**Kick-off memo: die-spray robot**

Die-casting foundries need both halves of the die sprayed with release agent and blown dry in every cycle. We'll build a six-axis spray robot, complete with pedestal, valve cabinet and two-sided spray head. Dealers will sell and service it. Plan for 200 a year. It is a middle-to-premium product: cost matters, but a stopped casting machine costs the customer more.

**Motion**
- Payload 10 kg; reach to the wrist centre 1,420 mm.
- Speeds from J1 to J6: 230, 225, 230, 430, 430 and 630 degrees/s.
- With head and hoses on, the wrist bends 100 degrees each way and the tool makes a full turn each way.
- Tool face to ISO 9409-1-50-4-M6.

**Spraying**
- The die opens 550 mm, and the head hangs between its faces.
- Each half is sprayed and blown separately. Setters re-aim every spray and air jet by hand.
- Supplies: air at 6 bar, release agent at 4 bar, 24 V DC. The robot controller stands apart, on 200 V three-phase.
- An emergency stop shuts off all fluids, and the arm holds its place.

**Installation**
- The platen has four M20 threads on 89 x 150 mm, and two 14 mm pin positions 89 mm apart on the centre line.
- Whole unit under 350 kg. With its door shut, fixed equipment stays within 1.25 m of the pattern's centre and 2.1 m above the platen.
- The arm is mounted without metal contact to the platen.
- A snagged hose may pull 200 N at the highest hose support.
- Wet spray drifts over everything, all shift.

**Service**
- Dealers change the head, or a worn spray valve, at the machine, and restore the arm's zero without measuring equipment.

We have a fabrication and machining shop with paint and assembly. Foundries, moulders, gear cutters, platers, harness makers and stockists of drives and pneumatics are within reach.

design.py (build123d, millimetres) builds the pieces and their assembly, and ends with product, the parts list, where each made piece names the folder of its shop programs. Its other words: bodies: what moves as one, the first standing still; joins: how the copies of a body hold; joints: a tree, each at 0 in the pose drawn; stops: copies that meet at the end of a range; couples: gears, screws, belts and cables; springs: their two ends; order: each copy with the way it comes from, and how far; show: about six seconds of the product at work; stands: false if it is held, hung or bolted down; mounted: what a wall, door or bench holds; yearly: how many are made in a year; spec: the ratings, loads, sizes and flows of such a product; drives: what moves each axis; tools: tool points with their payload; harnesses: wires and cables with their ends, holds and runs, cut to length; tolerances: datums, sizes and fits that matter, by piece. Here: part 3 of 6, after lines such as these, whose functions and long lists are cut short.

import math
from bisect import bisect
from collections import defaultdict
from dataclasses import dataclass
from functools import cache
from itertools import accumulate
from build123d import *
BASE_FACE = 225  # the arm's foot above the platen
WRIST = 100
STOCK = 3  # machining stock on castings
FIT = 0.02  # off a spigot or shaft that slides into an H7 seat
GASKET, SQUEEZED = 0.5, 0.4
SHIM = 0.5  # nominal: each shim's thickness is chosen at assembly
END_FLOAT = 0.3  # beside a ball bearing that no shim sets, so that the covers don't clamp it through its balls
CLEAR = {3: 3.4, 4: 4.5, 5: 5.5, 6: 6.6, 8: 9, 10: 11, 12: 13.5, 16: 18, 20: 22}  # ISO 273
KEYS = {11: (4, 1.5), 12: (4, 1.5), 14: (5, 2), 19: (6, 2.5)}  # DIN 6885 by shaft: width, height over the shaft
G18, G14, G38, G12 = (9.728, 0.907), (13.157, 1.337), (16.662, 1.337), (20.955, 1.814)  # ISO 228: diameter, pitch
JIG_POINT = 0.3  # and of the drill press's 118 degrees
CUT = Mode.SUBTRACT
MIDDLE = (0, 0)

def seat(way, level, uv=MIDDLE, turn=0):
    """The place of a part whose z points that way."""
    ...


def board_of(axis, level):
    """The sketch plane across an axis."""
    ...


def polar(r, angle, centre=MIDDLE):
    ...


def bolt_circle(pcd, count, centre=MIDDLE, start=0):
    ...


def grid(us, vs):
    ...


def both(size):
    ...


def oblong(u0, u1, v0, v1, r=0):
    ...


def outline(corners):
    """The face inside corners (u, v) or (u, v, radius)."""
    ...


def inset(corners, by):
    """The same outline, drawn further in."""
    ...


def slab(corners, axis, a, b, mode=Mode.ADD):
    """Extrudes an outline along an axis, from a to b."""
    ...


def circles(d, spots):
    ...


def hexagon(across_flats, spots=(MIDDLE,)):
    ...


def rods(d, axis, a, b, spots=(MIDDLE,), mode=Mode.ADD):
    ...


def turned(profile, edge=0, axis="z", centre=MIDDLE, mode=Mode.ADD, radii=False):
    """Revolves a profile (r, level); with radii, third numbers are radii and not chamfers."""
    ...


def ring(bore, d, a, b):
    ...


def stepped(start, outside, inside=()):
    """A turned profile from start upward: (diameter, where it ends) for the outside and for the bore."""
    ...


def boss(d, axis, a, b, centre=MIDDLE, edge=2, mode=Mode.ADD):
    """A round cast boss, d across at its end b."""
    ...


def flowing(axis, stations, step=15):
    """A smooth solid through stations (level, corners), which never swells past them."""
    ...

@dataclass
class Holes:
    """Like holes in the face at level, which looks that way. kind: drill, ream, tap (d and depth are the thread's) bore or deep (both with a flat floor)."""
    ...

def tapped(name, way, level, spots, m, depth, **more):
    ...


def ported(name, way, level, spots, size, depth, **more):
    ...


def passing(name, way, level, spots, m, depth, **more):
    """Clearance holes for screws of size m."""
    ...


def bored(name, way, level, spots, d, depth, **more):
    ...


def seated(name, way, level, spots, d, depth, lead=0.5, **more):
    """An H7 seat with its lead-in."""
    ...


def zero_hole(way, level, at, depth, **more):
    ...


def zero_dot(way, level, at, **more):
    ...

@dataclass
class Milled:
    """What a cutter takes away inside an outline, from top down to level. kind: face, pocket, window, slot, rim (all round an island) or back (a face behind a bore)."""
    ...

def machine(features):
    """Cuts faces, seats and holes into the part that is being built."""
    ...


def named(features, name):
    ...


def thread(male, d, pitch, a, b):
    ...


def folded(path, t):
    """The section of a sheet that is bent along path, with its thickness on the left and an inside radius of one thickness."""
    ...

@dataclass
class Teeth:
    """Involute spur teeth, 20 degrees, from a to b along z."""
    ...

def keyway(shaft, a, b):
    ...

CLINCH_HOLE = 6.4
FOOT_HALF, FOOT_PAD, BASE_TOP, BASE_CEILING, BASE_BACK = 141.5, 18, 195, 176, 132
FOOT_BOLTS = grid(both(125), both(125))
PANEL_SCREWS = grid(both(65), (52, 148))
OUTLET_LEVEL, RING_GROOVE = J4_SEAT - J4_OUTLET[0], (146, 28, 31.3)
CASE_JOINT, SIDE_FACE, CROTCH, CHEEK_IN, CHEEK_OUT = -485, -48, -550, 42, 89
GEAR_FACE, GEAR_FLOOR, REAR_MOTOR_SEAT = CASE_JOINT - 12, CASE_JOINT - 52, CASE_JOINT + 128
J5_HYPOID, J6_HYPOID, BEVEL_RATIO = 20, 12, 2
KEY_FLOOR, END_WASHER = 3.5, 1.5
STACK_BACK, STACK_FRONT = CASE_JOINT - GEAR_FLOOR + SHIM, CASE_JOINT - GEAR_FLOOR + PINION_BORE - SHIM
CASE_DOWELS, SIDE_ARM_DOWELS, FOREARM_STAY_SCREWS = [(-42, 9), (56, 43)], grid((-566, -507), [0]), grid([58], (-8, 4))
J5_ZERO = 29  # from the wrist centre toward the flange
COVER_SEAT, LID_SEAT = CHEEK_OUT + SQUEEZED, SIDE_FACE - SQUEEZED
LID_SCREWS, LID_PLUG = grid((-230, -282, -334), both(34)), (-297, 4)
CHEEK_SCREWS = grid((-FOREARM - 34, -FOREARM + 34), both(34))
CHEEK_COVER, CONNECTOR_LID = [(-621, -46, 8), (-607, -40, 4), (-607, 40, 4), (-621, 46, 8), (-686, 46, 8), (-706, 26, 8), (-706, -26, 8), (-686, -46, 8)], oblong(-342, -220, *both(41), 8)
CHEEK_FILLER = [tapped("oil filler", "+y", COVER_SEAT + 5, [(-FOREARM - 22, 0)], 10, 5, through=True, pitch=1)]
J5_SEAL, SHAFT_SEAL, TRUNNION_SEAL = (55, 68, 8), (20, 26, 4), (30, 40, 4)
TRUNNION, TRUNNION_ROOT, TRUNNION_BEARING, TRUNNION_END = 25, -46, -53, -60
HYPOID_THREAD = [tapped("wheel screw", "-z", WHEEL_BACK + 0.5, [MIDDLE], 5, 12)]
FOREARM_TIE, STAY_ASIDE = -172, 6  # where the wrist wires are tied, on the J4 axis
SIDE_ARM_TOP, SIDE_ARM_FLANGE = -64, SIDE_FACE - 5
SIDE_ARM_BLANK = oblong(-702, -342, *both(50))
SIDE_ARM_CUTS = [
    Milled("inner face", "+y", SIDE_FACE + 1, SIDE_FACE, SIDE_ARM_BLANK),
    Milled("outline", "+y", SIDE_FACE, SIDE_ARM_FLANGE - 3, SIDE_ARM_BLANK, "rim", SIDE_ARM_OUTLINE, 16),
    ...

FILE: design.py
def make_forearm_cable_stay():
    """Reaches back past the J6 motor to the J4 axis."""
    with BuildPart() as stay:
        slab(folded([(REAR_MOTOR_SEAT, 66), (REAR_MOTOR_SEAT, 44), (-244, 44), (FOREARM_TIE - 14, STAY_ASIDE), (FOREARM_TIE + 12, STAY_ASIDE)], 3), "z", -14, 10)
        rods(CLEAR[4], "x", REAR_MOTOR_SEAT, REAR_MOTOR_SEAT + 3, FOREARM_STAY_SCREWS, CUT)
    return stay.part


def key_seat(a, b):
    slab(oblong(KEY_FLOOR, 8, *both(KEYS[12][0] / 2)), "z", a, b, CUT)


def make_parallel_key():
    """DIN 6885 B, 4 x 4 x 10, as it lies in a 12 mm shaft."""
    with BuildPart() as parallel_key:
        slab(oblong(KEY_FLOOR, KEY_FLOOR + 4, *both(KEYS[12][0] / 2)), "z", 0, 10)
    return parallel_key.part


def make_end_washer():
    with BuildPart() as washer:
        rods(18, "z", 0, END_WASHER)
        rods(CLEAR[5], "z", 0, END_WASHER, mode=CUT)
    return washer.part


def make_hypoid_pinion(bearing, teeth_from):
    # Its teeth are not drawn
    bore, _, width = bearing
    journal, neck = bore + 0.01, bore - 1  # m5
    with BuildPart() as pinion:
        turned(stepped(HYPOID_THREAD[0].level, [(12 - FIT, STACK_BACK), (journal, STACK_BACK + width), (bore + 3.5, STACK_FRONT - width), (journal, STACK_FRONT), (neck, teeth_from - 3)]), 0.3)
        turned([(0, teeth_from - 4), (neck / 2, teeth_from - 4), (neck / 2, teeth_from - 3), (5.9, teeth_from - 0.5), (5, teeth_from + 11), (0, teeth_from + 11)])
        key_seat(40, 50)
        machine(HYPOID_THREAD)
    return pinion.part


def make_side_arm():
    with BuildPart() as side:
        slab(SIDE_ARM_BLANK, "y", SIDE_FACE, SIDE_ARM_TOP)
        machine(f for f in SIDE_ARM_CUTS if f.kind not in ("face", "roundover"))
        fillet(side.faces().sort_by(Axis.Y)[0].outer_wire().edges(), 4)
    return side.part


def make_cover_gasket(edge, opening, screws):
    with BuildPart() as gasket:
        slab(edge, "y", *both(GASKET / 2))
        slab(opening, "y", -1, 1, CUT)
        rods(CLEAR[4], "y", -1, 1, screws, CUT)
    return gasket.part


def make_connector_lid():
    with BuildPart() as lid:
        slab(CONNECTOR_LID, "y", LID_SEAT, LID_SEAT - 3)
        rods(CLEAR[4], "y", LID_SEAT, LID_SEAT - 3, LID_SCREWS, CUT)
        rods(22, "y", LID_SEAT, LID_SEAT - 3, [LID_PLUG], CUT)
    return lid.part


def make_cheek_cover():
    with BuildPart() as lid:
        slab(CHEEK_COVER, "y", COVER_SEAT, COVER_SEAT + 5)
        rods(CLEAR[4], "y", COVER_SEAT, COVER_SEAT + 5, CHEEK_SCREWS, CUT)
        machine(CHEEK_FILLER)
    return lid.part


# ---------------------------------------------------------------- wrist
WRIST_FLAT, WRIST_TOP, WRIST_LOW, CARTRIDGE_END = 40, 72, -45, -84
HUB_DOWELS, CARTRIDGE_SCREWS = bolt_circle(42, 2), bolt_circle(73, 6)
HUB_SCREWS = [at for k, at in enumerate(bolt_circle(42, 12)) if k % 6]
FLANGE_D, FLANGE_PILOT, FLANGE_PCD = 63, 31.5, 50  # ISO 9409-1-50-4-M6
FLANGE_SCREWS, FLANGE_DOWEL = bolt_circle(FLANGE_PCD, 4, start=45), bolt_circle(FLANGE_PCD, 1)
# The flange is located by a four-point bearing, which the cartridge clamps, and steadied by a ball bearing 100 above it
J6_SEAL, J6_TOP_SEAL = (55, 63, 5), (40, 52, 7)
J6_BEARING_LOW, J6_BEARING_TOP, J6_STEADY = -43, -35, 57.5

SEAT_SHIM = (62, 66)  # in the seat of each four-point bearing, chosen so that its outer ring is nipped by 0.01 to 0.03
WRIST_CUTS = [
    Milled("bottom", "-z", WRIST_LOW - 10, WRIST_LOW, circles(88, [MIDDLE])),
    seated("J6 bearing seat", "-z", WRIST_LOW, [MIDDLE], 66, J6_BEARING_TOP + SHIM - WRIST_LOW, 0.3),
    bored("gear chamber", "-z", WRIST_LOW, [MIDDLE], 62, 35),
    tapped("cartridge screws", "-z", WRIST_LOW, CARTRIDGE_SCREWS, 4, 13),
    Milled("top", "+z", WRIST_TOP + 6, WRIST_TOP, circles(70, [MIDDLE])),
    seated("bearing and seal seat", "+z", WRIST_TOP, [MIDDLE], J6_TOP_SEAL[1], WRIST_TOP - J6_STEADY),
    Milled("hub face", "+y", WRIST_FLAT + 4, WRIST_FLAT, circles(70, [MIDDLE]), "pocket", cutter=20),
    seated("hub seat", "+y", WRIST_FLAT, [MIDDLE], 55, 2, 0.3),
    bored("pinion way", "+y", WRIST_FLAT - 2, [MIDDLE], 34, 22, through=True),
    tapped("hub screws", "+y", WRIST_FLAT - 2, [at for at in HUB_SCREWS if at[1] > -15], 4, 9),
    tapped("lower hub screws", "+y", WRIST_FLAT - 2, [at for at in HUB_SCREWS if at[1] < -15], 4, 10, through=True),
    Holes("hub dowels", "+y", WRIST_FLAT - 2, HUB_DOWELS, 4, 9, "ream"),
    Milled("trunnion end", "-y", TRUNNION_END - STOCK - 1, TRUNNION_END, circles(36, [MIDDLE]), cutter=50),
    Milled("trunnion", "-y", TRUNNION_END, TRUNNION_ROOT, circles(36, [MIDDLE]), "rim", circles(TRUNNION, [MIDDLE]), 12),
    zero_hole("-y", -41, (0, -J5_ZERO), 5, above=2, reach=20),
]
TRUNNION_SLEEVE_LONG = TRUNNION_ROOT - TRUNNION_BEARING - END_FLOAT
TRUNNION_SLEEVE = stepped(0, [(TRUNNION_SEAL[0], TRUNNION_SLEEVE_LONG)], [(TRUNNION + 0.1, TRUNNION_SLEEVE_LONG)])
# The pieces on the J5 axis lie along z, at their distance from the wrist centre
# The cross shaft runs in two angular contact bearings, back to back; the spacer is ground to set their preload.
# The cross shaft's outer bearing lies 0.5 inside the hub, so that the J5 ring bears on its shim; the four-point bearing's shim is chosen after that one.
J5_JOURNAL, HUB_LAND, RING_SEAT = 50, (44, 51), 58
HUB_END, CROSS_BEARING_END = RING_SEAT - SHIM, HUB_LAND[1] + 6
J5_HUB = stepped(38, [(J5_SEAL[0] - FIT, 52), (J5_JOURNAL, HUB_END)], [(24, HUB_LAND[0]), (21, HUB_LAND[1]), (24, HUB_END)])
J5_HUB_CUTS = [passing("screws", "+z", HUB_END, HUB_SCREWS, 4, 20), Holes("dowels", "+z", HUB_END, HUB_DOWELS, 4, 20, "ream", through=True)]
CROSS_SPACER = stepped(HUB_LAND[0], [(15.5, HUB_LAND[1])], [(12.1, HUB_LAND[1])])  # the ring screw clamps through it, and not through the balls
J6_JOURNAL, J6_TOP_JOURNAL = 50.01, 39.99  # k5 and h6, in H7 housings
BEVEL_BORE, BEVEL_BACK, BEVEL_LOCK = 42, 27.5, 22.5
J6_CARTRIDGE = stepped(CARTRIDGE_END, [(80, WRIST_LOW), (66 - FIT, J6_BEARING_LOW)], [(J6_SEAL[1], CARTRIDGE_END + J6_SEAL[2]), (61, J6_BEARING_LOW)])
J6_CARTRIDGE_CUTS = [passing("screws", "-z", CARTRIDGE_END, CARTRIDGE_SCREWS, 4, WRIST_LOW - CARTRIDGE_END), zero_dot("+y", 40, (0, CARTRIDGE_END + 3))]
FLANGE_THREAD = thread(True, 48, 1, J6_BEARING_TOP + 1, -BEVEL_BACK - SHIM)
NUT_THREAD = thread(False, 48, 1, J6_BEARING_TOP, J6_BEARING_TOP + 6.5)
J6_NUT = stepped(J6_BEARING_TOP, [(58, NUT_THREAD["to"][2])], [(NUT_THREAD["d"], NUT_THREAD["to"][2])])
J6_NUT_CUTS = [Holes("spanner hole", way, x, [(0, J6_BEARING_TOP + 3.2)], 3, 2.5) for way, x in zip(("-x", "+x"), both(29))]
J6_FLANGE = stepped(
    -WRIST,
    [(FLANGE_D, -85), (J6_SEAL[0], -76), (BEVEL_BORE, -47), (J6_SEAL[0], J6_BEARING_LOW), (J6_JOURNAL, J6_BEARING_TOP - 0.5), (46.4, J6_BEARING_TOP + 2), (48, -BEVEL_BACK - SHIM), (BEVEL_BORE - FIT, -13), (BEVEL_BORE - 0.2, J6_STEADY - 0.2), (J6_TOP_JOURNAL, WRIST_TOP)],
    [(FLANGE_PILOT, 7 - WRIST), (29, -10), (34, WRIST_TOP)],
)
BEVEL_KEY = Milled("key seat", "+x", BEVEL_BORE / 2, BEVEL_BORE / 2 - 2.5, Pos(0, -20.5) * SlotOverall(12, 4, 90), "slot", cutter=4, reach=11)
J6_FLANGE_CUTS = [
    tapped("tool screws", "-z", -WRIST, FLANGE_SCREWS, 6, 10),
    Holes("dowel", "-z", -WRIST, FLANGE_DOWEL, 6, 8, "ream"),
    zero_dot("+y", FLANGE_D / 2, (0, -89)),
]
CROSS_SHAFT_THREAD = [tapped("ring screw", "+z", 70.5, [MIDDLE], 5, 12)]
BEVEL_MODULE, BEVEL_TEETH, BEVEL_FACE = 1.5, 20, 6
BEVEL_SET_SCREWS = [tapped("set screw", way, level, [(0, BEVEL_LOCK)], 4, 10, through=True) for way, level in (("+y", 30), ("-x", -30))]


@cache
def wrist_core():
    with BuildPart() as core:
        turned([(0, -76), (28, -75), (28, -14, 2), (24, -13), (24, 100), (0, 101)], radii=True)
    return core.part


@cache
def wrist_skin():
    low, top = WRIST_LOW - STOCK, WRIST_TOP + STOCK
    with BuildPart() as skin:
        turned([(0, low - 2), (41, low - 2), (41, -22, 30), (36, 14, 60), (30.3, top + 2), (0, top + 2)], radii=True)
        slab([(0, low - 1.1), (45, low), (45, top), (0, top + 1.1), (-45, top), (-45, low)], "x", -50, 50, Mode.INTERSECT)
        for d, start, end, edge in ((62, 0, WRIST_FLAT + STOCK, 2), (52, 0, -44, 4), (31, -40, TRUNNION_END - STOCK, 2)):
            boss(d, "y", start, end, edge=edge)
            fillet(skin.edges(Select.NEW), 2)
    return skin.part


def make_wrist_housing():
    with BuildPart() as housing:
        add(wrist_skin())
        add(wrist_core(), mode=CUT)
        machine(WRIST_CUTS)
    return housing.part


def make_j5_hub():
    with BuildPart() as hub:
        turned(J5_HUB, 0.4)
        machine(J5_HUB_CUTS)
    return hub.part


def make_cross_shaft_spacer():
    with BuildPart() as spacer:
        turned(CROSS_SPACER, 0.2)
    return spacer.part


def make_trunnion_sleeve():
    with BuildPart() as sleeve:
        turned(TRUNNION_SLEEVE, 0.4)
    return sleeve.part


def make_j5_ring_shim():
    with BuildPart() as ring_shim:
        turned(ring(25, J5_JOURNAL - 0.5, 0, SHIM))
        rods(CLEAR[4], "z", 0, SHIM, HUB_SCREWS + HUB_DOWELS, CUT)
    return ring_shim.part


def make_j5_retainer():
    with BuildPart() as retainer:
        turned(ring(62, 83, 0, 2))
        rods(CLEAR[3], "z", 0, 2, bolt_circle(74, 6, start=30), CUT)
    return retainer.part


def make_j5_ring():
    with BuildPart() as gear:
        turned(stepped(RING_SEAT, [(J5_JOURNAL - FIT, 60 + SHIM), (55, 64.5), (80, 71)], [(22, 66), (62, 71)]), 0.3)
        machine([bored("heads", "+z", 66, HUB_SCREWS, 7.6, 4), passing("screws", "+z", 62, HUB_SCREWS, 4, 4), Holes("dowels", "+z", 66, HUB_DOWELS, 4, 8, "ream", through=True)])
    return gear.part


def make_j6_ring():
    with BuildPart() as gear:
        turned(stepped(CROSS_BEARING_END + SHIM, [(18, 66.5), (56, 71)], [(12, 71)]), 0.3)
        turned(ring(20, 40, 69.5, 72), mode=CUT)
        keyway(12, CROSS_BEARING_END, 71)
    return gear.part


def bevel_teeth(count, mate):
    """Straight bevel teeth whose cones meet at the origin and open toward +z, and the corners (r, z) of their root cone."""
    cone, m = math.atan2(count, mate), BEVEL_MODULE
    distance, spur = m * count / 2 / math.sin(cone), Teeth(m, count / math.cos(cone), 0, 0)
    small = 1 - BEVEL_FACE / distance

    def on_back_cone(r, angle, size):
        up = r - m * spur.count / 2
        return Vector(*polar(distance * math.sin(cone) + up * math.cos(cone), angle / math.cos(cone)), distance * math.cos(cone) - up * math.sin(cone)) * size

    def end(size):
        flank = [(r, a - math.degrees(0.02 / r)) for r, a in spur.flank()]
        foot = spur.root / 2 - 0.4, flank[0][1]
        normal = Vector(math.sin(cone), 0, math.cos(cone))
        left, right = ([p * (size * distance / p.dot(normal)) for p in (on_back_cone(r, side * a, 1) for r, a in (foot, *flank))] for side in (1, -1))
        return Wire([Edge.make_line(*left[:2]), Edge.make_three_point_arc(*left[1:]), Edge.make_line(left[-1], right[-1]), Edge.make_three_point_arc(*right[:0:-1]), Edge.make_line(right[1], right[0]), Edge.make_line(right[0], left[0])])

    tooth = Solid.make_loft([end(small + 0.004), end(0.994)], True)
    return [Rot(0, 0, 360 * k / count) * tooth for k in range(count)], [(p.X, p.Z) for p in (on_back_cone(spur.root / 2, 0, size) for size in (small, 1))]


def make_bevel_pinion():
    """With the cross shaft."""
    teeth, (toe, heel) = bevel_teeth(BEVEL_TEETH, BEVEL_RATIO * BEVEL_TEETH)
    with BuildPart() as pinion:
        turned([(0, toe[1]), toe, heel, (heel[0], 36), (7.8, 36), (7.8, 38), (6, 38), (6, 70.5), (0, 70.5)], 0.3)
        add(teeth)
        key_seat(59, 69)
        machine(CROSS_SHAFT_THREAD)
    return pinion.part


def make_bevel_wheel():
    teeth, (toe, heel) = bevel_teeth(BEVEL_RATIO * BEVEL_TEETH, BEVEL_TEETH)
    with BuildPart() as wheel:
        turned([(BEVEL_BORE / 2, toe[1]), toe, heel, (heel[0], BEVEL_BACK), (BEVEL_BORE / 2, BEVEL_BACK)], 0.4)
        add([Rot(0, 0, 180 / len(teeth)) * tooth for tooth in teeth])
        slab(oblong(0, BEVEL_BORE / 2 + 1.7, *both(2)), "z", 0, BEVEL_BACK, CUT)
        machine(BEVEL_SET_SCREWS)
    return wheel.part


def make_bevel_key():
    """DIN 6885 A, 4 x 4 x 12, as it lies in the flange."""
    with BuildPart() as bevel_key:
        slab(BEVEL_KEY.corners, "x", BEVEL_KEY.level, BEVEL_KEY.level + 4)
    return bevel_key.part


def make_j6_lock_nut():
    with BuildPart() as lock_nut:
        turned(J6_NUT, 0.3)
        machine(J6_NUT_CUTS)
    return lock_nut.part


def make_j6_cartridge():
    with BuildPart() as cartridge:
        turned(J6_CARTRIDGE, 0.3)
        machine(J6_CARTRIDGE_CUTS)
    return cartridge.part


def make_j6_flange():
    with BuildPart() as flange:
        turned(J6_FLANGE, 0.5)
        machine([BEVEL_KEY, *J6_FLANGE_CUTS])
    return flange.part


# ---------------------------------------------------------------- spray head
HEAD_HALF, HEAD_DEEP, HEAD_TOP, COLLAR, HEAD_END = 91, 38, -172, -184, -512
BAR_TOP, BAR_END, BAR_WIDE, GALLERY_X = -202, -491, 25, 73
HEAD_PLAN = oblong(*both(HEAD_HALF), *both(HEAD_DEEP))
COLLAR_HALF, COLLAR_DEEP, CLOTH = 83, 37, 0.8
BLOW, AIR, LIQUID, PILOT = both(28), -14, 0, 14  # where the galleries lie across a bar
GALLERIES = grid([GALLERY_X], (*BLOW, AIR, LIQUID, PILOT))
BAR_SECTION, GALLERY = oblong(HEAD_HALF - BAR_WIDE, HEAD_HALF, *both(HEAD_DEEP), 1), 8
BAR_SCREWS = grid([84], both(11))
ROW_PITCH = 62
NOZZLE_ROWS = [-261 - ROW_PITCH * k for k in range(4)]
TUBE_ROWS = [z - 26 for z in NOZZLE_ROWS]
NOZZLE_SCREWS = [(-22, 11), (22, -11)]
FACE_SCREW_X, FACE_SCREW_ROWS = 83, [-193 - 103 * k for k in range(4)]
SIDES = [Rot(0, 0, 0), Rot(0, 0, 180)]  # the two die halves
# Each die half has its own blow-off: 6 bar at the valve drives 26 g/s through a 12 x 9 hose and eight 2 mm jets, and nearly 4 bar is left at the jets.
BLOW_PORT, BLOW_GALLERY, BLOW_BRANCH = (59, 25), -193, 22.5
HOSE_PORTS = {"blow 1": BLOW_PORT, "blow 2": (-BLOW_PORT[0], BLOW_PORT[1]), "air 1": (GALLERY_X, AIR), "air 2": (-GALLERY_X, -AIR), "pilot 1": (GALLERY_X, PILOT), "pilot 2": (-GALLERY_X, -PILOT), "liquid": (-GALLERY_X, LIQUID)}
HOSES = {name: 12 if "blow" in name else 8 for name in HOSE_PORTS}
HEAD_ENDS = (("-x", -HEAD_HALF), ("+x", HEAD_HALF))


def for_hose(d, spots):
    return [at for name, at in spots.items() if HOSES[name] == d]


def face_screws(xs, rows):
    return [tapped("face plate screws", way, y, grid(xs, rows), 4, 6) for way, y in (("-y", -HEAD_DEEP), ("+y", HEAD_DEEP))]


EXTENSION_BORE, EXTENSION_FLANGE = 25, 8
EXTENSION = stepped(HEAD_TOP - 3, [(40 - FIT, HEAD_TOP), (72, HEAD_TOP + 12), (38, -EXTENSION_FLANGE), (FLANGE_D, 0), (FLANGE_PILOT - FIT, 4)], [(EXTENSION_BORE, 4)])
EXTENSION_CUTS = [
    passing("flange screws", "+z", 0, FLANGE_SCREWS, 6, EXTENSION_FLANGE),
    Holes("dowel", "+z", 0, FLANGE_DOWEL, 6, EXTENSION_FLANGE, "ream", through=True),
    tapped("head screws", "-z", HEAD_TOP, bolt_circle(58, 4, start=45), 6, 12, through=True),
]
TOP_BLOCK_LOW, END_BLOCK_TOP, CROSS_GALLERY = BAR_TOP + SQUEEZED, BAR_END - SQUEEZED, -502
BLOCK_SCREWS = [(side * x, y) for x, y in BAR_SCREWS for side in both(1)]
TOP_BLOCK_CUTS = [
    Milled("underside", "-z", TOP_BLOCK_LOW - 1, TOP_BLOCK_LOW, inset(HEAD_PLAN, -2)),
    Milled("outline", "-z", TOP_BLOCK_LOW, COLLAR + 1, inset(HEAD_PLAN, -2), "rim", HEAD_PLAN, 16),
    *(Milled("lightening pocket", "-z", TOP_BLOCK_LOW, COLLAR + 2, oblong(x - 10, x + 10, *both(24), 7), "pocket", cutter=12) for x in both(37.5)),
    Holes("blow feeds", "-z", TOP_BLOCK_LOW, grid(both(GALLERY_X), both(26)), 10, 11),
    Holes("bar screws", "-z", TOP_BLOCK_LOW, BLOCK_SCREWS, CLEAR[5], 14),
    Holes("head screws", "-z", TOP_BLOCK_LOW, named(EXTENSION_CUTS, "head screws").spots, CLEAR[6], 31),
    Milled("top", "+z", HEAD_TOP + 3, HEAD_TOP, inset(HEAD_PLAN, -2)),
    Milled("collar", "+z", HEAD_TOP, COLLAR, inset(HEAD_PLAN, -2), "rim", oblong(*both(COLLAR_HALF), *both(COLLAR_DEEP), 7), 16),
    seated("extension seat", "+z", HEAD_TOP, [MIDDLE], 40, 22),
    bored("screw heads", "+z", HEAD_TOP, BLOCK_SCREWS, 9.5, 18),
    ported("hose ports", "+z", HEAD_TOP, for_hose(8, HOSE_PORTS), G18, 8),
    Holes("feeds", "+z", HEAD_TOP, for_hose(8, HOSE_PORTS), 5, HEAD_TOP - TOP_BLOCK_LOW, through=True),
    ported("blow ports", "+z", HEAD_TOP, for_hose(12, HOSE_PORTS), G38, 10),
    Holes("blow inlets", "+z", HEAD_TOP, for_hose(12, HOSE_PORTS), 10, HEAD_TOP - BLOW_GALLERY + 1),
]
BOOT_SCREWS = grid((*both(24), *both(72)), [COLLAR + 6])
BOOT_HOLES = {side: [passing("screws", way, side * (COLLAR_DEEP + CLOTH), BOOT_SCREWS, 3, 2, above=1)] for way, side in (("-y", -1), ("+y", 1))}
TOP_PLUGS = [
    ported("blow galleries", "+y", HEAD_DEEP, grid(both(BLOW_PORT[0]), [BLOW_GALLERY]), G18, 9),
    *(ported("blow branches", way, x, grid(both(BLOW_BRANCH), [BLOW_GALLERY]), G18, 9) for way, x in HEAD_ENDS),
]
TOP_BLOCK_EDGE_HOLES = [
    *face_screws(both(FACE_SCREW_X), FACE_SCREW_ROWS[:1]),
    *(tapped("boot screws", f.way, side * COLLAR_DEEP, BOOT_SCREWS, 3, 7) for side, (f,) in BOOT_HOLES.items()),
    *TOP_PLUGS,
    *(Holes(f.name, f.way, f.level, f.spots, *((8.5, 66) if f.way[1] == "y" else (7.5, 31)), point=JIG_POINT) for f in TOP_PLUGS),
]
CROSS_PLUGS = [(LIQUID, CROSS_GALLERY)]
BAR_CUTS = [
    Holes("nozzle feeds", "+x", HEAD_HALF, grid((LIQUID, PILOT), NOZZLE_ROWS), 4, 16),
    Holes("air jets", "+x", HEAD_HALF, grid([AIR], NOZZLE_ROWS), 2, 15),  # they keep the mixing chambers below the liquid's pressure
    tapped("nozzle screws", "+x", HEAD_HALF, [(y, row + z) for row in NOZZLE_ROWS for y, z in NOZZLE_SCREWS], 4, 12),
    tapped("tube nuts", "+x", HEAD_HALF, grid(BLOW, TUBE_ROWS), 10, 9, pitch=1),
    Holes("tube feeds", "+x", HEAD_HALF, grid(BLOW, TUBE_ROWS), 5, 17),
]
BAR_EDGE_HOLES = [*face_screws([FACE_SCREW_X], FACE_SCREW_ROWS[1:3]), *(tapped("end screws", way, z, BAR_SCREWS, 5, 12) for way, z in (("+z", BAR_TOP), ("-z", BAR_END)))]
END_BLOCK_PLAN = [(side * x, side * y, r) for side in (1, -1) for x, y, r in ((-HEAD_HALF, -HEAD_DEEP, 0), (-64, -HEAD_DEEP, 0), (-64, -29, 8.5), (64, -29, 8.5), (64, -HEAD_DEEP, 0), (HEAD_HALF, -HEAD_DEEP, 0))]  # its waist drains the head
END_BLOCK_CUTS = [
    Milled("top", "+z", END_BLOCK_TOP + 1, END_BLOCK_TOP, inset(HEAD_PLAN, -2)),
    Milled("outline", "+z", END_BLOCK_TOP, HEAD_END - 0.3, inset(HEAD_PLAN, -2), "rim", END_BLOCK_PLAN, 16),
    Holes("bar screws", "+z", END_BLOCK_TOP, BLOCK_SCREWS, CLEAR[5], 21),
    Holes("feeds", "+z", END_BLOCK_TOP, grid(both(GALLERY_X), [LIQUID]), 10, 13),
    Milled("underside", "-z", HEAD_END - 8, HEAD_END, inset(HEAD_PLAN, -2)),
    bored("screw heads", "-z", HEAD_END, BLOCK_SCREWS, 9.5, 5.5),
]
END_BLOCK_EDGE_HOLES = [
    *face_screws(both(FACE_SCREW_X), FACE_SCREW_ROWS[3:]),
    *(ported("gallery plugs", way, x, CROSS_PLUGS, G18, 9) for way, x in HEAD_ENDS),
    *(Holes("cross galleries", way, x, CROSS_PLUGS, 8.5, HEAD_HALF + 1) for way, x in HEAD_ENDS),
]
# A nozzle's own frame: it sits on x = 0, and its needle lies along y
NOZZLE_HIGH, NOZZLE_HALF, NOZZLE_THICK, NEEDLE_AT, NEEDLE_SEAT = 32, 33, 32, (11, 0), -6
NOZZLE_PLAN = oblong(*both(NOZZLE_HALF), *both(NOZZLE_THICK / 2), 2)
NOZZLE_TIPS, TIP_GALLERY, CAP_LOCK = grid(both(AIR), [0]), (22.5, 0), (29.5, 0)
# The needle shuts on an acetal seat, which is pressed into the end of its own guide bore, and is pushed out through the orifice to be renewed
SEAT_BORE, SEAT_LONG, NEEDLE_NECK = 2.5, 5, 3.4
SEAT_FACE = NEEDLE_SEAT - (NEEDLE_NECK - SEAT_BORE) / 2
SEAT_FLOOR = SEAT_FACE - SEAT_LONG
VALVE_SEAT = stepped(SEAT_FLOOR, [(4.2, SEAT_FLOOR + 1.2), (5.08, SEAT_FACE)], [(SEAT_BORE, SEAT_FACE)])
NOZZLE_CUTS = [
    Milled("foot", "-x", -1, 0, inset(NOZZLE_PLAN, -2)),
    Milled("outline", "-x", 0, NOZZLE_HIGH + 0.3, inset(NOZZLE_PLAN, -2), "rim", NOZZLE_PLAN, 16),
    Holes("screws", "-x", 0, NOZZLE_SCREWS, CLEAR[4], NOZZLE_HIGH - 2),
    Holes("liquid and pilot feeds", "-x", 0, grid((LIQUID, PILOT), [0]), 3.5, 9.5),
    Holes("air feed", "-x", 0, [(AIR, 0)], 4, NOZZLE_HIGH - 4),
    Milled("front", "+x", NOZZLE_HIGH + 7, NOZZLE_HIGH, inset(NOZZLE_PLAN, -2)),
    bored("screw heads", "+x", NOZZLE_HIGH, NOZZLE_SCREWS, 8, 7),
    tapped("tips", "+x", NOZZLE_HIGH, NOZZLE_TIPS, 8, 7.5, pitch=1),
    tapped("cap lock", "+x", NOZZLE_HIGH, [CAP_LOCK], 3, 13.5),
    Holes("cylinder", "+y", NOZZLE_HALF, [NEEDLE_AT], 13, 21.5, "bore", fit=True),
    tapped("cap thread", "+y", NOZZLE_HALF, [NEEDLE_AT], 16, 7.5, pitch=1),
    Holes("needle guide", "+y", 11.5, [NEEDLE_AT], 5, 10.5 - SEAT_FLOOR, "ream", reach=22, point=0),
    Holes("orifice", "-y", -NOZZLE_HALF, [NEEDLE_AT], 3.2, NOZZLE_HALF + SEAT_FLOOR + 0.5),
    Holes("tip gallery", "-y", -NOZZLE_HALF, [TIP_GALLERY], 4.2, NOZZLE_HALF - AIR),
    tapped("gallery plugs", "-y", -NOZZLE_HALF, [NEEDLE_AT, TIP_GALLERY], 5, 6),
]
CAP_FLOOR, NEEDLE_LIFT = 31, 1.5  # screwing the cap in lessens the lift, and so the flow
STEM_GROOVE, PISTON_GROOVE = (3.3, 5, 6.4), (10.5, 18, 20)
NEEDLE = [(0, -7.2), (0.5, -7.2), (NEEDLE_NECK / 2, NEEDLE_SEAT), *stepped(NEEDLE_SEAT, [(NEEDLE_NECK, 3.5), (4.96, 5), (3.3, 6.4), (4.96, 16.5), (12.94, 18), (10.5, 20), (12.94, 21.5), (5, CAP_FLOOR - NEEDLE_LIFT)])[1:-1]]
CAP_THREAD = thread(True, 16, 1, 27, NOZZLE_HALF)
NOZZLE_CAP = stepped(27, [(16, NOZZLE_HALF)], [(11, CAP_FLOOR), (0, NOZZLE_HALF)])
NOZZLE_CAP_CUTS = [Holes("spanner holes", "+z", NOZZLE_HALF, grid(both(3), [0]), 2, 2, through=True)]
# The spring gives 26 N shut and 37 N open; liquid at 4.1 bar lifts with 8 N, and pilot air at 4.8 bar with 54 N.
NEEDLE_SPRING = {"wire": 1.2, "outer": 10.5, "active_coils": 3, "free_length": 13, "fitted_length": 9.5, "ends": "closed"}
BLOW_TUBE = (6, 1, 142)  # diameter, wall, length
BLOW_JET = stepped(-8, [(3.9, 0), (BLOW_TUBE[0], 1.5)], [(2, 1.5)])
FACE_PLATE = 1.2
BOOT_ROWS = [  # level; left, right, front and back edge; corner radius
    (COLLAR - 12, -COLLAR_HALF, COLLAR_HALF, -COLLAR_DEEP, COLLAR_DEEP, 7), (-160, -COLLAR_HALF, COLLAR_HALF, -COLLAR_DEEP, COLLAR_DEEP, 7), (-136, -85, 83, -50, 48, 16), (-118, -91, 81, -46, 54, 26),
    (-100, -97, 78, -57, 62, 36), (-80, -95, 74, -51, 70, 42), (-58, -96, 73, -56, 76, 46), (-34, -90, 66, -43, 78, 44), (-12, -68, 50, -42, 78, 44), (20, -54, 48, -42, 76, 44),
]
BOOT_FRONT_TOP, BOOT_BACK_TOP = -30, 6


def make_tool_extension():
    with BuildPart() as extension:
        turned(EXTENSION, 0.6)
        machine(EXTENSION_CUTS)
    return extension.part


def make_top_block():
    with BuildPart() as block:
        slab(HEAD_PLAN, "z", TOP_BLOCK_LOW, HEAD_TOP)
        machine(f for f in TOP_BLOCK_CUTS[2:] + TOP_BLOCK_EDGE_HOLES if f.kind != "face")
    return block.part


def make_manifold_bar():
    with BuildPart() as bar:
        slab(BAR_SECTION, "z", BAR_END, BAR_TOP)
        rods(GALLERY, "z", BAR_END, BAR_TOP, GALLERIES, CUT)
        machine(BAR_CUTS + BAR_EDGE_HOLES)
    return bar.part


def make_end_block():
    with BuildPart() as block:
        slab(END_BLOCK_PLAN, "z", HEAD_END, END_BLOCK_TOP)
        machine(f for f in END_BLOCK_CUTS + END_BLOCK_EDGE_HOLES if isinstance(f, Holes))
    return block.part


def make_bar_gasket():
    with BuildPart() as gasket:
        slab(oblong(HEAD_HALF - BAR_WIDE, HEAD_HALF, *both(HEAD_DEEP - 0.5), 1), "z", *both(GASKET / 2))
        rods(GALLERY, "z", -1, 1, GALLERIES, CUT)
        rods(CLEAR[5], "z", -1, 1, BAR_SCREWS, CUT)
    return gasket.part


def make_face_plate():
    with BuildPart() as plate:
        slab(oblong(*both(HEAD_HALF), HEAD_END, COLLAR, 2), "y", -HEAD_DEEP - FACE_PLATE, -HEAD_DEEP)
        rods(CLEAR[4], "y", -HEAD_DEEP - FACE_PLATE, -HEAD_DEEP, grid(both(FACE_SCREW_X), FACE_SCREW_ROWS), CUT)
    return plate.part


def make_nozzle_body():
    with BuildPart() as nozzle:
        slab(NOZZLE_PLAN, "x", 0, NOZZLE_HIGH)
        machine(f for f in NOZZLE_CUTS if isinstance(f, Holes))
    return nozzle.part


def make_nozzle_gasket():
    with BuildPart() as gasket:
        slab(NOZZLE_PLAN, "x", *both(GASKET / 2))
        rods(CLEAR[4], "x", -1, 1, NOZZLE_SCREWS + grid((AIR, LIQUID, PILOT), [0]), CUT)
    return gasket.part


def make_needle():
    with BuildPart() as needle:
        turned(NEEDLE, 0.2)
    return needle.part


def make_needle_seat():
    with BuildPart() as valve_seat:
        turned(VALVE_SEAT, 0.2)
    return valve_seat.part


def make_nozzle_cap():
    with BuildPart() as cap:
        turned(NOZZLE_CAP, 0.5)
        machine(NOZZLE_CAP_CUTS)
    return cap.part


def make_needle_spring():
    with BuildPart() as spring:
        turned(ring(NEEDLE_SPRING["outer"] - 2 * NEEDLE_SPRING["wire"], NEEDLE_SPRING["outer"], 0, NEEDLE_SPRING["fitted_length"]))
    return spring.part


def make_spray_tip():
    with BuildPart() as tip:
        rods(8, "z", -5.5, 0)
        slab(hexagon(16), "z", 0, 6)
        turned([(0, 6), (6.5, 6), (6.5, 13, 5), (1.5, 13), (1.5, 17), (0, 17)], radii=True)
        turned(stepped(-5.5, [(4, 10), (1.6, 17)]), mode=CUT)
    return tip.part


def make_tube_nut():
    with BuildPart() as nut:
        rods(10, "z", -7, 0)
        slab(hexagon(11), "z", 0, 4)
        turned(stepped(-7, [(4, -6), (BLOW_TUBE[0], 4)]), mode=CUT)
    return nut.part


def make_blow_tube():
    d, wall, length = BLOW_TUBE
    with BuildPart() as tube:
        turned(ring(d - 2 * wall, d, 0, length))
    return tube.part


def make_blow_jet():
    with BuildPart() as jet:
        turned(BLOW_JET, 0.3)
    return jet.part


def boot_form(grown=0):
    return flowing("z", [(z, oblong(x0 - grown, x1 + grown, y0 - grown, y1 + grown, r + grown)) for z, x0, x1, y0, y1, r in BOOT_ROWS], 9)


def make_boot_half(side, top):
    with BuildPart() as half:
        add(boot_form(CLOTH))
        slab(oblong(*both(120), 0, 100 * side), "z", COLLAR, top, Mode.INTERSECT)
        add(boot_form(), mode=CUT)
        machine(BOOT_HOLES[side])
    return half.part


# ---------------------------------------------------------------- pedestal and beam
FOOT_TOP, LEG_TOP, TABLE_TOP, ADAPTER_LOW, BEAM_TOP, DECK_TOP = 20, 175, 195, 209, 245, 260
TABLE_HALF, TABLE_DEEP = 222, 195
LEG, LEGS = (80, 80, 5, 8), grid((-140, 85), both(110))  # section: width, height, wall, corner
BEAM, BEAM_END = (140, 70, 5, 8), 945
STUDS = grid(both(185), both(165))
JACK_SCREW = (-200, 70)
FOOT_HOLES = [
    tapped("jacking holes", "+z", FOOT_TOP, grid(JACK_SCREW[:1], both(JACK_SCREW[1])), 16, FOOT_TOP, through=True),
    Holes("dowel holes", "+z", FOOT_TOP, grid((-72, 17), [0]), 14, FOOT_TOP, through=True),
]
LEG_VENT = [Holes("vent", "+y", LEG[1] / 2, [(0, 140)], 4, LEG[2], through=True)]
TABLE_HOLES = [tapped("studs", "+z", TABLE_TOP, STUDS, 16, TABLE_TOP - LEG_TOP, through=True)]
BASE_DOWELS, BASE_PIN_SEAT = grid(both(96), [130]), (10, 9)
ADAPTER_HOLES = [
    tapped("arm bolts", "+z", BASE_FACE, FOOT_BOLTS, 16, BASE_FACE - ADAPTER_LOW, through=True),
    Holes("dowel", "+z", BASE_FACE, BASE_DOWELS[:1], 8, BASE_FACE - ADAPTER_LOW, "ream", through=True),
    Holes("diamond pin seat", "+z", BASE_FACE, BASE_DOWELS[1:], *BASE_PIN_SEAT, "ream", under=0.5),
]
BUSH_HIGH = ADAPTER_LOW - TABLE_TOP
INSULATING_BUSH = stepped(0, [(56, BUSH_HIGH), (23.6, BUSH_HIGH + 7)], [(16.5, BUSH_HIGH + 7)])
FEET, FOOT_SOLE, FOOT_HEAD, CABINET_LOW = (467, 1026), 272, 399, 414
SOLE_SCREWS, HEAD_SCREWS, UPRIGHT, FLOOR_BAR = grid([2], both(55)), grid([0], (0, 85)), (40, 40, 3, 5), 6
DECK_HOLES = [tapped("foot screws", "+z", DECK_TOP, [(x + u, y) for x in FEET for u, y in SOLE_SCREWS], 10, DECK_TOP - BEAM_TOP, through=True)]
FOOT_HEAD_HOLES = [tapped("cabinet screws", "+z", CABINET_LOW, HEAD_SCREWS, 8, CABINET_LOW - FOOT_HEAD, through=True)]
TRAY_LOW, TRAY_SCREWS = 292, grid((-155, -45), (250, 420))
TRAY_BRACKET_HOLES = [tapped("tray screws", "+z", TRAY_LOW, TRAY_SCREWS, 6, 6, through=True)]


def box_section(sizes, axis, a, b, centre=MIDDLE):
    (u, v), (w, h, wall, r) = centre, sizes
    corners = oblong(u - w / 2, u + w / 2, v - h / 2, v + h / 2, r)
    slab(corners, axis, a, b)
    slab(inset(corners, wall), axis, a, b, CUT)


def make_foot_plate():
    with BuildPart() as plate:
        slab(oblong(-220, 145, *both(170), 20), "z", 0, FOOT_TOP)
        rods(CLEAR[20], "z", 0, FOOT_TOP, grid((-72, 17), both(75)), CUT)  # M20 bolts into the casting machine's platen
        machine(FOOT_HOLES)
    return plate.part


def make_leg():
    with BuildPart() as leg:
        box_section(LEG, "z", FOOT_TOP, LEG_TOP)
        machine(LEG_VENT)
    return leg.part


def make_table_plate():
    with BuildPart() as plate:
        slab(oblong(*both(TABLE_HALF), *both(TABLE_DEEP), 15), "z", LEG_TOP, TABLE_TOP)
        machine(TABLE_HOLES)
    return plate.part


def make_gusset():
    with BuildPart() as gusset:
        slab([(53, 112), (125, 112), (812, LEG_TOP - 6), (812, LEG_TOP), (53, LEG_TOP)], "y", *both(5))
    return gusset.part


def make_beam():
    with BuildPart() as beam:
        box_section(BEAM, "x", TABLE_HALF, BEAM_END, (0, (LEG_TOP + BEAM_TOP) / 2))
    return beam.part


def make_deck():
    with BuildPart() as deck:
        slab(oblong(235, 1050, *both(75), 3), "z", BEAM_TOP, DECK_TOP)
        machine(DECK_HOLES)
    return deck.part


def make_adapter_plate():
    with BuildPart() as plate:
        slab(oblong(*both(TABLE_HALF - 4), *both(TABLE_DEEP - 2), 20), "z", ADAPTER_LOW, BASE_FACE)
        # Notched, so that wet spray can't bridge the gaps to the beam's end and the tray bracket
        slab(oblong(TABLE_HALF - BUSH_HIGH, TABLE_HALF, *both(84)), "z", ADAPTER_LOW, BASE_FACE, CUT)
        slab(oblong(-160, -6, TABLE_DEEP - BUSH_HIGH, TABLE_DEEP), "z", ADAPTER_LOW, BASE_FACE, CUT)
        rods(24, "z", ADAPTER_LOW, BASE_FACE, STUDS, CUT)
        machine(ADAPTER_HOLES)
    return plate.part


def make_insulating_bush():
    with BuildPart() as bush:
        turned(INSULATING_BUSH, 1)
    return bush.part


def make_tray_bracket():
    with BuildPart() as bracket:
        slab(folded([(450, TRAY_LOW), (TABLE_DEEP, TRAY_LOW), (TABLE_DEEP, LEG_TOP)], 6), "x", -178, -20)
        slab(oblong(-180, -146, TABLE_DEEP - 1, TABLE_DEEP + 7), "z", LEG_TOP - 1, BASE_FACE + BUSH_HIGH, CUT)  # clear of the adapter plate's corner
        machine(TRAY_BRACKET_HOLES)
    return bracket.part


def make_tray():
    with BuildPart() as tray:
        slab(folded([(200, 324), (200, TRAY_LOW), (550, TRAY_LOW), (550, 324)], 2), "x", -343, 57)
        rods(CLEAR[6], "z", TRAY_LOW, TRAY_LOW + 2, TRAY_SCREWS, CUT)
    return tray.part


def make_foot_sole():
    with BuildPart() as sole:
        slab(oblong(-35, 22, *both(74), 3), "z", DECK_TOP, FOOT_SOLE)
        rods(12, "z", DECK_TOP, FOOT_SOLE, SOLE_SCREWS, CUT)
    return sole.part


def make_foot_upright():
    with BuildPart() as upright:
        box_section(UPRIGHT, "z", FOOT_SOLE, FOOT_HEAD)
    return upright.part


def make_foot_web():
    with BuildPart() as web:
        slab([(-70, FOOT_SOLE), (70, FOOT_SOLE), (20, FOOT_HEAD), (-20, FOOT_HEAD)], "x", -25, -20)
    return web.part


def make_foot_head():
    with BuildPart() as head:
        slab(oblong(-25, 22, -20, 100, 2), "z", FOOT_HEAD, CABINET_LOW)
        rods(18, "z", FOOT_HEAD, CABINET_LOW, [SOLE_SCREWS[1]], CUT)  # a way for the driver
        machine(FOOT_HEAD_HOLES)
    return head.part


def make_floor_bar():
    """Clamps the cabinet's floor to a foot."""
    with BuildPart() as bar:
        slab(oblong(*both(20), -14, 110, 3), "z", 0, FLOOR_BAR)
        rods(CLEAR[8], "z", 0, FLOOR_BAR, HEAD_SCREWS, CUT)
    return bar.part


# ---------------------------------------------------------------- junction box
HOOD_HALF, HOOD_LOW, HOOD_TOP, HOOD_END = 80, 38, 164, 332
HOOD_SCREWS, PLATE_THICK, FUSE = grid((146, 158), [150]), 4, (44, 138)
PLATE_FACE = BASE_BACK + PLATE_THICK
POWER_SOCKET, SIGNAL_SOCKETS, BATTERY, BATTERY_LEAD = (-31, 100), grid([16], (70, 130)), (52, 100), (44, 100)
SOCKET_SCREWS, SIGNAL_SCREWS = grid(both(16), both(51.5)), bolt_circle(32, 4, start=45)  # size 16B, and M23
SOCKET_FLANGE = 4.5  # with its gasket
BATTERY_SCREWS, CELLS = grid([-6], both(23)), grid(both(8), both(8))
BASE_STAY_SCREWS, BASE_TIE = grid([44], (57, 68)), 63  # the harness is tied on the J1 axis at this height
CONNECTOR_PLATE_HOLES = [
    passing("plate screws", "+x", PLATE_FACE, PANEL_SCREWS, 5, PLATE_THICK),
    tapped("socket screws", "+x", PLATE_FACE, [(POWER_SOCKET[0] + u, POWER_SOCKET[1] + v) for u, v in SOCKET_SCREWS] + BASE_STAY_SCREWS, 4, PLATE_THICK, through=True),
    tapped("signal socket screws", "+x", PLATE_FACE, [(y + u, z + v) for y, z in SIGNAL_SOCKETS for u, v in SIGNAL_SCREWS], 3, PLATE_THICK, through=True),
    tapped("battery screws", "+x", PLATE_FACE, [(BATTERY[0] + u, BATTERY[1] + v) for u, v in BATTERY_SCREWS], 4, PLATE_THICK, through=True),
    *(tapped("hood screws", way, y, HOOD_SCREWS, 4, PLATE_THICK, through=True) for way, y in (("-y", 2 - HOOD_HALF), ("+y", HOOD_HALF - 2))),
]


def make_connector_plate():
    half = HOOD_HALF - 2
    with BuildPart() as plate:
        slab(folded([(168, half), (BASE_BACK, half), (BASE_BACK, -half), (168, -half)], PLATE_THICK), "z", HOOD_LOW + 3, HOOD_TOP - 5)
        y, z = POWER_SOCKET
        slab(oblong(y - 17.5, y + 17.5, z - 41, z + 41, 2), "x", BASE_BACK, PLATE_FACE, CUT)  # cut-out for size 16B
        rods(20.2, "x", BASE_BACK, PLATE_FACE, SIGNAL_SOCKETS, CUT)
        rods(12.3, "x", BASE_BACK, PLATE_FACE, [FUSE], CUT)
        rods(8, "x", BASE_BACK, PLATE_FACE, [BATTERY_LEAD], CUT)
        machine(CONNECTOR_PLATE_HOLES)
    return plate.part


def make_hood():
    with BuildPart() as hood:
        low = DECK_TOP + BUSH_HIGH - BASE_FACE  # the deck is on the platen's side of the insulation
        slab(folded([(HOOD_HALF, low), (HOOD_HALF, HOOD_TOP), (-HOOD_HALF, HOOD_TOP), (-HOOD_HALF, low)], 2), "x", BASE_BACK + 0.5, HOOD_END - 5)
        slab(folded([(HOOD_END, HOOD_LOW + 40), (HOOD_END, HOOD_TOP), (HOOD_END - 10, HOOD_TOP)], 2), "y", *both(HOOD_HALF - 5))
        rods(CLEAR[4], "y", *both(HOOD_HALF), HOOD_SCREWS, CUT)
    return hood.part


def make_power_socket():
    """With its two locking levers."""
    with BuildPart() as socket:
        slab(oblong(*both(21.5), *both(56.5), 4), "z", 0, SOCKET_FLANGE)
        slab(oblong(*both(21.5), *both(46.5), 5), "z", SOCKET_FLANGE, 28)
        slab(oblong(*both(17), *both(40), 2), "z", -10, 0)
        rods(7, "x", *both(28.5), grid(both(22), [16]))
        for end in both(1):
            lever = [(16 * end, 11, 3), (28 * end, 11, 3), (42 * end, 38, 3), (16 * end, 42, 3)]
            for side in both(1):
                slab(lever, "x", 24 * side, 27 * side)
        slab(oblong(*both(18), *both(43), 3), "z", 18, 28, CUT)
        rods(CLEAR[4], "z", 0, SOCKET_FLANGE, SOCKET_SCREWS, CUT)
    return socket.part


def make_signal_socket():
    with BuildPart() as socket:
        slab(oblong(*both(14), *both(14), 2), "z", 0, 2.5)
        turned(stepped(-10, [(20, 0), (21, 10), (23, 20)], [(0, 8), (18, 20)]), 0.4)
        rods(3.2, "z", 0, 2.5, SIGNAL_SCREWS, CUT)
    return socket.part


def make_base_cable_stay():
    with BuildPart() as stay:
        slab(folded([(-14, 8), (20, 8), (60, 30), (BASE_BACK, 30), (BASE_BACK, 50)], 3), "z", BASE_TIE - 11, BASE_TIE + 11)
        for x in both(6):
            slab(oblong(x - 1.5, x + 1.5, BASE_TIE - 4, BASE_TIE + 4), "y", 0, 15, CUT)
        rods(CLEAR[4], "x", BASE_BACK - 3, BASE_BACK, BASE_STAY_SCREWS, CUT)
    return stay.part


CELL_FLOOR, CONTACT_HIGH = 1.2, 3.5
BATTERY_LID_THREAD = [tapped("lid screw", "+z", 55, [MIDDLE], 4, 10)]


def make_battery_box():
    with BuildPart() as holder:
        slab(oblong(*both(17.5), *both(28), 4), "z", 0, 4)
        slab(oblong(*both(17.5), *both(17.5), 6), "z", 4, 55)
        rods(14.8, "z", CELL_FLOOR, 55, CELLS, CUT)
        rods(CLEAR[4], "z", 0, 4, BATTERY_SCREWS, CUT)
        machine(BATTERY_LID_THREAD)
    return holder.part

def make_battery_lid():
    with BuildPart() as lid:
        slab(oblong(*both(17.5), *both(17.5), 6), "z", 55, 59)
        rods(CLEAR[4], "z", 55, 59, mode=CUT)
    return lid.part


def make_lead_bush():
    with BuildPart() as bush:
        turned(stepped(-PLATE_THICK, [(8, 0), (11, 1.5)], [(6, 1.5)]), 0.3)
    return bush.part


def make_fuse_holder():
    with BuildPart() as holder:
        turned(stepped(-24, [(10, -9), (12, 0), (15, 3), (13, 11)]), 0.4)
    return holder.part


def make_cell_contact():
    with BuildPart() as contact:
        turned([(4.4, 0), (5, 0), (2.4, CONTACT_HIGH + 0.3), (1.8, CONTACT_HIGH + 0.3)])
    return contact.part


def make_cell():
    with BuildPart() as battery:
        turned(stepped(0, [(14.3, 49.1), (5.1, 50.3)]), 0.4)
    return battery.part


# ---------------------------------------------------------------- valve cabinet
SHEET, RIM, DOOR_SQUEEZE = 2, 32, 1
CABINET_LEFT, CABINET_RIGHT, CABINET_TOP, CABINET_NEAR, CABINET_FAR, DOOR_FACE = 441, 1051, 1550, -20, 164, 174
CABINET = [(CABINET_LEFT, CABINET_LOW), (CABINET_RIGHT, CABINET_LOW), (CABINET_RIGHT, 1445), (916, CABINET_TOP), (CABINET_LEFT, CABINET_TOP)]
FLOOR, RIGHT_WALL, SLOPE, ROOF, LEFT_WALL = range(5)
BACK_SCREWS = {FLOOR: grid((496, 746, 996), [434]), RIGHT_WALL: grid([1031], (487, 985, 1400)), SLOPE: [], ROOF: grid((496, 746), [1530]), LEFT_WALL: grid([461], (487, 985, 1483))}
AIR_INLET, LIQUID_INLET, CONTROL_SOCKET, EYE_BOLT, HOSE_OUTLET = (580, 57), (630, 28), (900, 110), (483, 2), (110, 1440)
PANEL_LEVEL, PANEL_FACE, WALL_SCREWS = 900, 12, grid([-3], (506, 822, 1138))  # the screws hold the valve panel in place for welding
POST, POST_PLATE, SOCKET_LOW, SOCKET_TOP, POST_TOP = (393, 21), 8, 1420, 1535, 1775
POST_D, POST_WALL, POST_SPIGOT, DOUBLER = 80, 8, 63.4, 4
POST_SCREWS = grid((-4, 46), (1440, 1505))
POST_PLATE_HOLES = [tapped("cabinet screws", "+x", CABINET_LEFT, POST_SCREWS, 8, POST_PLATE, through=True)]
SOCKET_HOLES = [tapped("clamp screws", "+y", 40, grid([0], (1445, 1505)), 8, POST_WALL + 0.5, through=True)]
HOSE_POST = stepped(SOCKET_LOW + 2, [(POST_SPIGOT, SOCKET_TOP), (POST_D, POST_TOP)], [(56, POST_TOP)])
BOOM, BOOM_LEVEL, BOOM_END, BOOM_LIE = (40, 40, 3, 5), 1750, 250, 86
BOOM_HOLES = [passing("tie mount", "+y", BOOM[0] / 2, [(BOOM_END - 25, BOOM_LEVEL)], 8, BOOM[2])]
HINGE_AT, HINGE_LEVELS, LOCK_AT = (CABINET_RIGHT + 8, CABINET_FAR + 1), (560, 1300), (CABINET_LEFT + 48, 980)
LATCH_GRIP, CAM_THICK = DOOR_FACE - CABINET_FAR + SHEET, 3
CAM_BACK = -LATCH_GRIP - CAM_THICK
LATCH_THREAD = [tapped("cam screw", "-z", CAM_BACK + 0.2, [MIDDLE], 5, 12)]


def edge_of(corners, k):
    """An edge of an upright outline: its frame (x along it, z inward), its length, and the tangents of its two mitres."""
    before, a, b, after = (Vector(corners[i % len(corners)][0], 0, corners[i % len(corners)][1]) for i in range(k - 1, k + 3))
    mitres = [math.tan(math.radians((b - a).get_angle(other)) / 2) for other in (a - before, after - b)]
    return Location(Plane(a, b - a, (b - a).cross(Vector(0, 1, 0)))), (b - a).length, mitres


def make_cabinet_wall(k):
    """A channel with mitred flanges, welded corner to corner."""
    frame, length, (start, end) = edge_of(CABINET, k)
    bend = 2 * SHEET
    with BuildPart(mode=Mode.PRIVATE) as channel:
        slab(folded([(CABINET_NEAR, RIM), (CABINET_NEAR, 0), (CABINET_FAR, 0), (CABINET_FAR, RIM)], SHEET), "x", 0, length)
        slab([(bend * start, 0), (length - bend * end, 0), (length - bend * end, bend), (length - RIM * end, RIM), (RIM * start, RIM), (bend * start, bend)], "y", CABINET_NEAR, CABINET_FAR, Mode.INTERSECT)
        slab(oblong(SHEET * start, length - SHEET * end, CABINET_NEAR + bend, CABINET_FAR - bend), "z", 0, SHEET)
    with BuildPart() as wall:
        add(frame * channel.part)
        if BACK_SCREWS[k]:
            rods(CLINCH_HOLE, "y", CABINET_NEAR, CABINET_NEAR + SHEET, BACK_SCREWS[k], CUT)
        if k == FLOOR:
            for d, spots in ((CLEAR[8], [(x + u, y) for x in FEET for u, y in HEAD_SCREWS]), (22, [AIR_INLET]), (16, [LIQUID_INLET]), (16.2, [CONTROL_SOCKET])):
                rods(d, "z", CABINET_LOW, CABINET_LOW + SHEET, spots, CUT)
        if k == ROOF:
            rods(CLEAR[8], "z", CABINET_TOP - SHEET, CABINET_TOP, [EYE_BOLT], CUT)
        if k == LEFT_WALL:
            for d, spots in ((CLEAR[8], POST_SCREWS), (CLEAR[5], WALL_SCREWS), (44, [HOSE_OUTLET])):
                rods(d, "x", CABINET_LEFT, CABINET_LEFT + SHEET, spots, CUT)
    return wall.part


def make_back_panel():
    with BuildPart() as panel:
        slab([(x, z, 2) for x, z in CABINET], "y", CABINET_NEAR - SHEET, CABINET_NEAR)
        rods(CLEAR[5] + 0.5, "y", CABINET_NEAR - SHEET, CABINET_NEAR, sum(BACK_SCREWS.values(), []), CUT)
    return panel.part


def make_name_plate():
    with BuildPart() as plate:
        slab(oblong(613, 894, 1037, 1189, 8), "y", CABINET_NEAR - SHEET - 6, CABINET_NEAR - SHEET)
    return plate.part


def make_door():
    flat = inset(CABINET, 2 * SHEET)
    with BuildPart() as door:
        slab(flat, "y", DOOR_FACE - SHEET, DOOR_FACE)
        for k in range(len(flat)):
            frame, length, _ = edge_of(flat, k)
            lip = folded([(CABINET_FAR, -2 * SHEET), (DOOR_FACE, -2 * SHEET), (DOOR_FACE, 1)], SHEET)
            add(frame * Solid.extrude(board_of("x", 2) * outline(lip), (length - 4, 0, 0)))
        rods(19.2, "y", DOOR_FACE - SHEET, DOOR_FACE, [LOCK_AT], CUT)
    return door.part


def make_door_gasket():
    with BuildPart() as gasket:
        slab(inset(CABINET, 7), "y", CABINET_FAR - DOOR_SQUEEZE, DOOR_FACE - SHEET)
        slab(inset(CABINET, 19), "y", CABINET_FAR - DOOR_SQUEEZE, DOOR_FACE - SHEET, CUT)
    return gasket.part


def make_hinge_half(upper):
    side = 1 if upper else -1
    with BuildPart() as half:
        turned([(0, 0), (8, 0), (8, 40 * side, 7), (0, 40 * side)], radii=True)
        slab(oblong(-8, 0, 0, 8 * side), "z", 0, 30 * side)
        rods(8.1 if upper else 8, "z", 0, 21 if upper else 20, mode=CUT if upper else Mode.ADD)
    return half.part


def make_latch_housing():
    with BuildPart() as housing:
        turned(stepped(-LATCH_GRIP, [(19, 0), (26, 4)], [(12.1, 2), (16.1, 4)]), 0.5)
    return housing.part


def make_latch_spindle():
    with BuildPart() as spindle:
        turned(stepped(-LATCH_GRIP - 0.05, [(12, 2.05), (16, 4)]))
        slab(oblong(*both(4), *both(4)), "z", CAM_BACK + 0.2, 10)
        machine(LATCH_THREAD)
    return spindle.part


def make_latch_cam():
    """Its ramps draw the door onto the seal."""
    with BuildPart() as cam:
        slab(oblong(-30, 9, *both(9), 5), "z", CAM_BACK, -LATCH_GRIP - 0.05)
        slab(oblong(*both(4.02), *both(4.02)), "z", CAM_BACK, -LATCH_GRIP, CUT)
        for side in (1, -1):
            slab([(3 * side, -LATCH_GRIP), (10 * side, -LATCH_GRIP), (10 * side, -LATCH_GRIP - 2)], "x", -30, -11, CUT)
    return cam.part


def make_eye_bolt():
    """DIN 580, M8."""
    with BuildPart() as eye:
        turned([(0, -13), (4, -13), (4, 0), (10, 0), (10, 3), (6, 6), (0, 6)])
        with Locations(Pos(0, 0, 18.5) * Rot(90, 0, 0)):
            Torus(14, 4)
    return eye.part


def make_post_plate():
    with BuildPart() as plate:
        slab(oblong(-16, 58, SOCKET_LOW, SOCKET_TOP - 5, 4), "x", CABINET_LEFT - POST_PLATE, CABINET_LEFT)
        machine(POST_PLATE_HOLES)
    return plate.part


def make_corner_doubler():
    """Spreads the loads of the hose post and the lifting eye over wall and roof."""
    x, z = CABINET_LEFT + SHEET, CABINET_TOP - SHEET
    with BuildPart() as doubler:
        slab(folded([(x + 80, z), (x, z), (x, z - 220)], DOUBLER), "y", -15, 80)
        rods(CLEAR[8], "x", x, x + DOUBLER, POST_SCREWS, CUT)
        rods(CLEAR[8], "z", z - DOUBLER, z, [EYE_BOLT], CUT)
    return doubler.part


def make_post_socket():
    with BuildPart() as socket:
        turned(ring(POST_D - 2 * POST_WALL, POST_D, SOCKET_LOW, SOCKET_TOP))
        machine(SOCKET_HOLES)
    return socket.part


def make_hose_post():
    with BuildPart() as post:
        turned(HOSE_POST, 1.5)
    return post.part


def make_boom():
    with BuildPart() as boom:
        box_section(BOOM, "x", 40, BOOM_END, (0, BOOM_LEVEL))
        machine(BOOM_HOLES)
    return boom.part


def make_boom_gusset():
    low = BOOM_LEVEL - BOOM[1] / 2
    with BuildPart() as gusset:
        slab([(40, low - 105), (45, low - 105), (110, low - 5), (110, low), (40, low)], "y", *both(2.5))
    return gusset.part


# ---------------------------------------------------------------- valve panel, seen from the door
AT_PANEL = seat("+y", PANEL_FACE, ((CABINET_LEFT + CABINET_RIGHT) / 2, PANEL_LEVEL), 180)
PANEL_HALF = (CABINET_RIGHT - CABINET_LEFT) / 2 - SHEET
MANIFOLD_AT, REGULATOR_AT, LIQUID_VALVE_AT, BOARD_AT, PANEL_TIES = (0, 120), (0, -90), (116, -160), (-190, -200), [(-130, -20), (120, 330)]
STATIONS = dict(zip(("blow 1", "blow 2", "air 1", "air 2", "pilot 1", "pilot 2"), range(-60, 61, 24)))
VALVE_SCREWS, MANIFOLD_SCREWS, EARS, BOARD_SCREWS = [(-6.5, -11), (6.5, 27)], grid(both(82), [20]), grid(both(32), [0]), grid(both(50), both(30))
MANIFOLD_PLAN, MANIFOLD_HIGH, MANIFOLD_GALLERY, EXHAUST_GALLERY, OUTLET_LEVEL = oblong(*both(90), -32, 34), 38, (0, 17), (-22, 17), 14
VALVE_PORTS = (EXHAUST_GALLERY[0], MANIFOLD_GALLERY[0], 15)  # at rest a valve lets its outlet off into the exhaust gallery
VALVE_PLAN, VALVE_HIGH, SANDWICH_HIGH = oblong(*both(11), -30, 34, 2), 27, 25
OUTLETS, MANIFOLD_ENDS = {name: (u, OUTLET_LEVEL) for name, u in STATIONS.items()}, (("-x", -90), ("+x", 90))
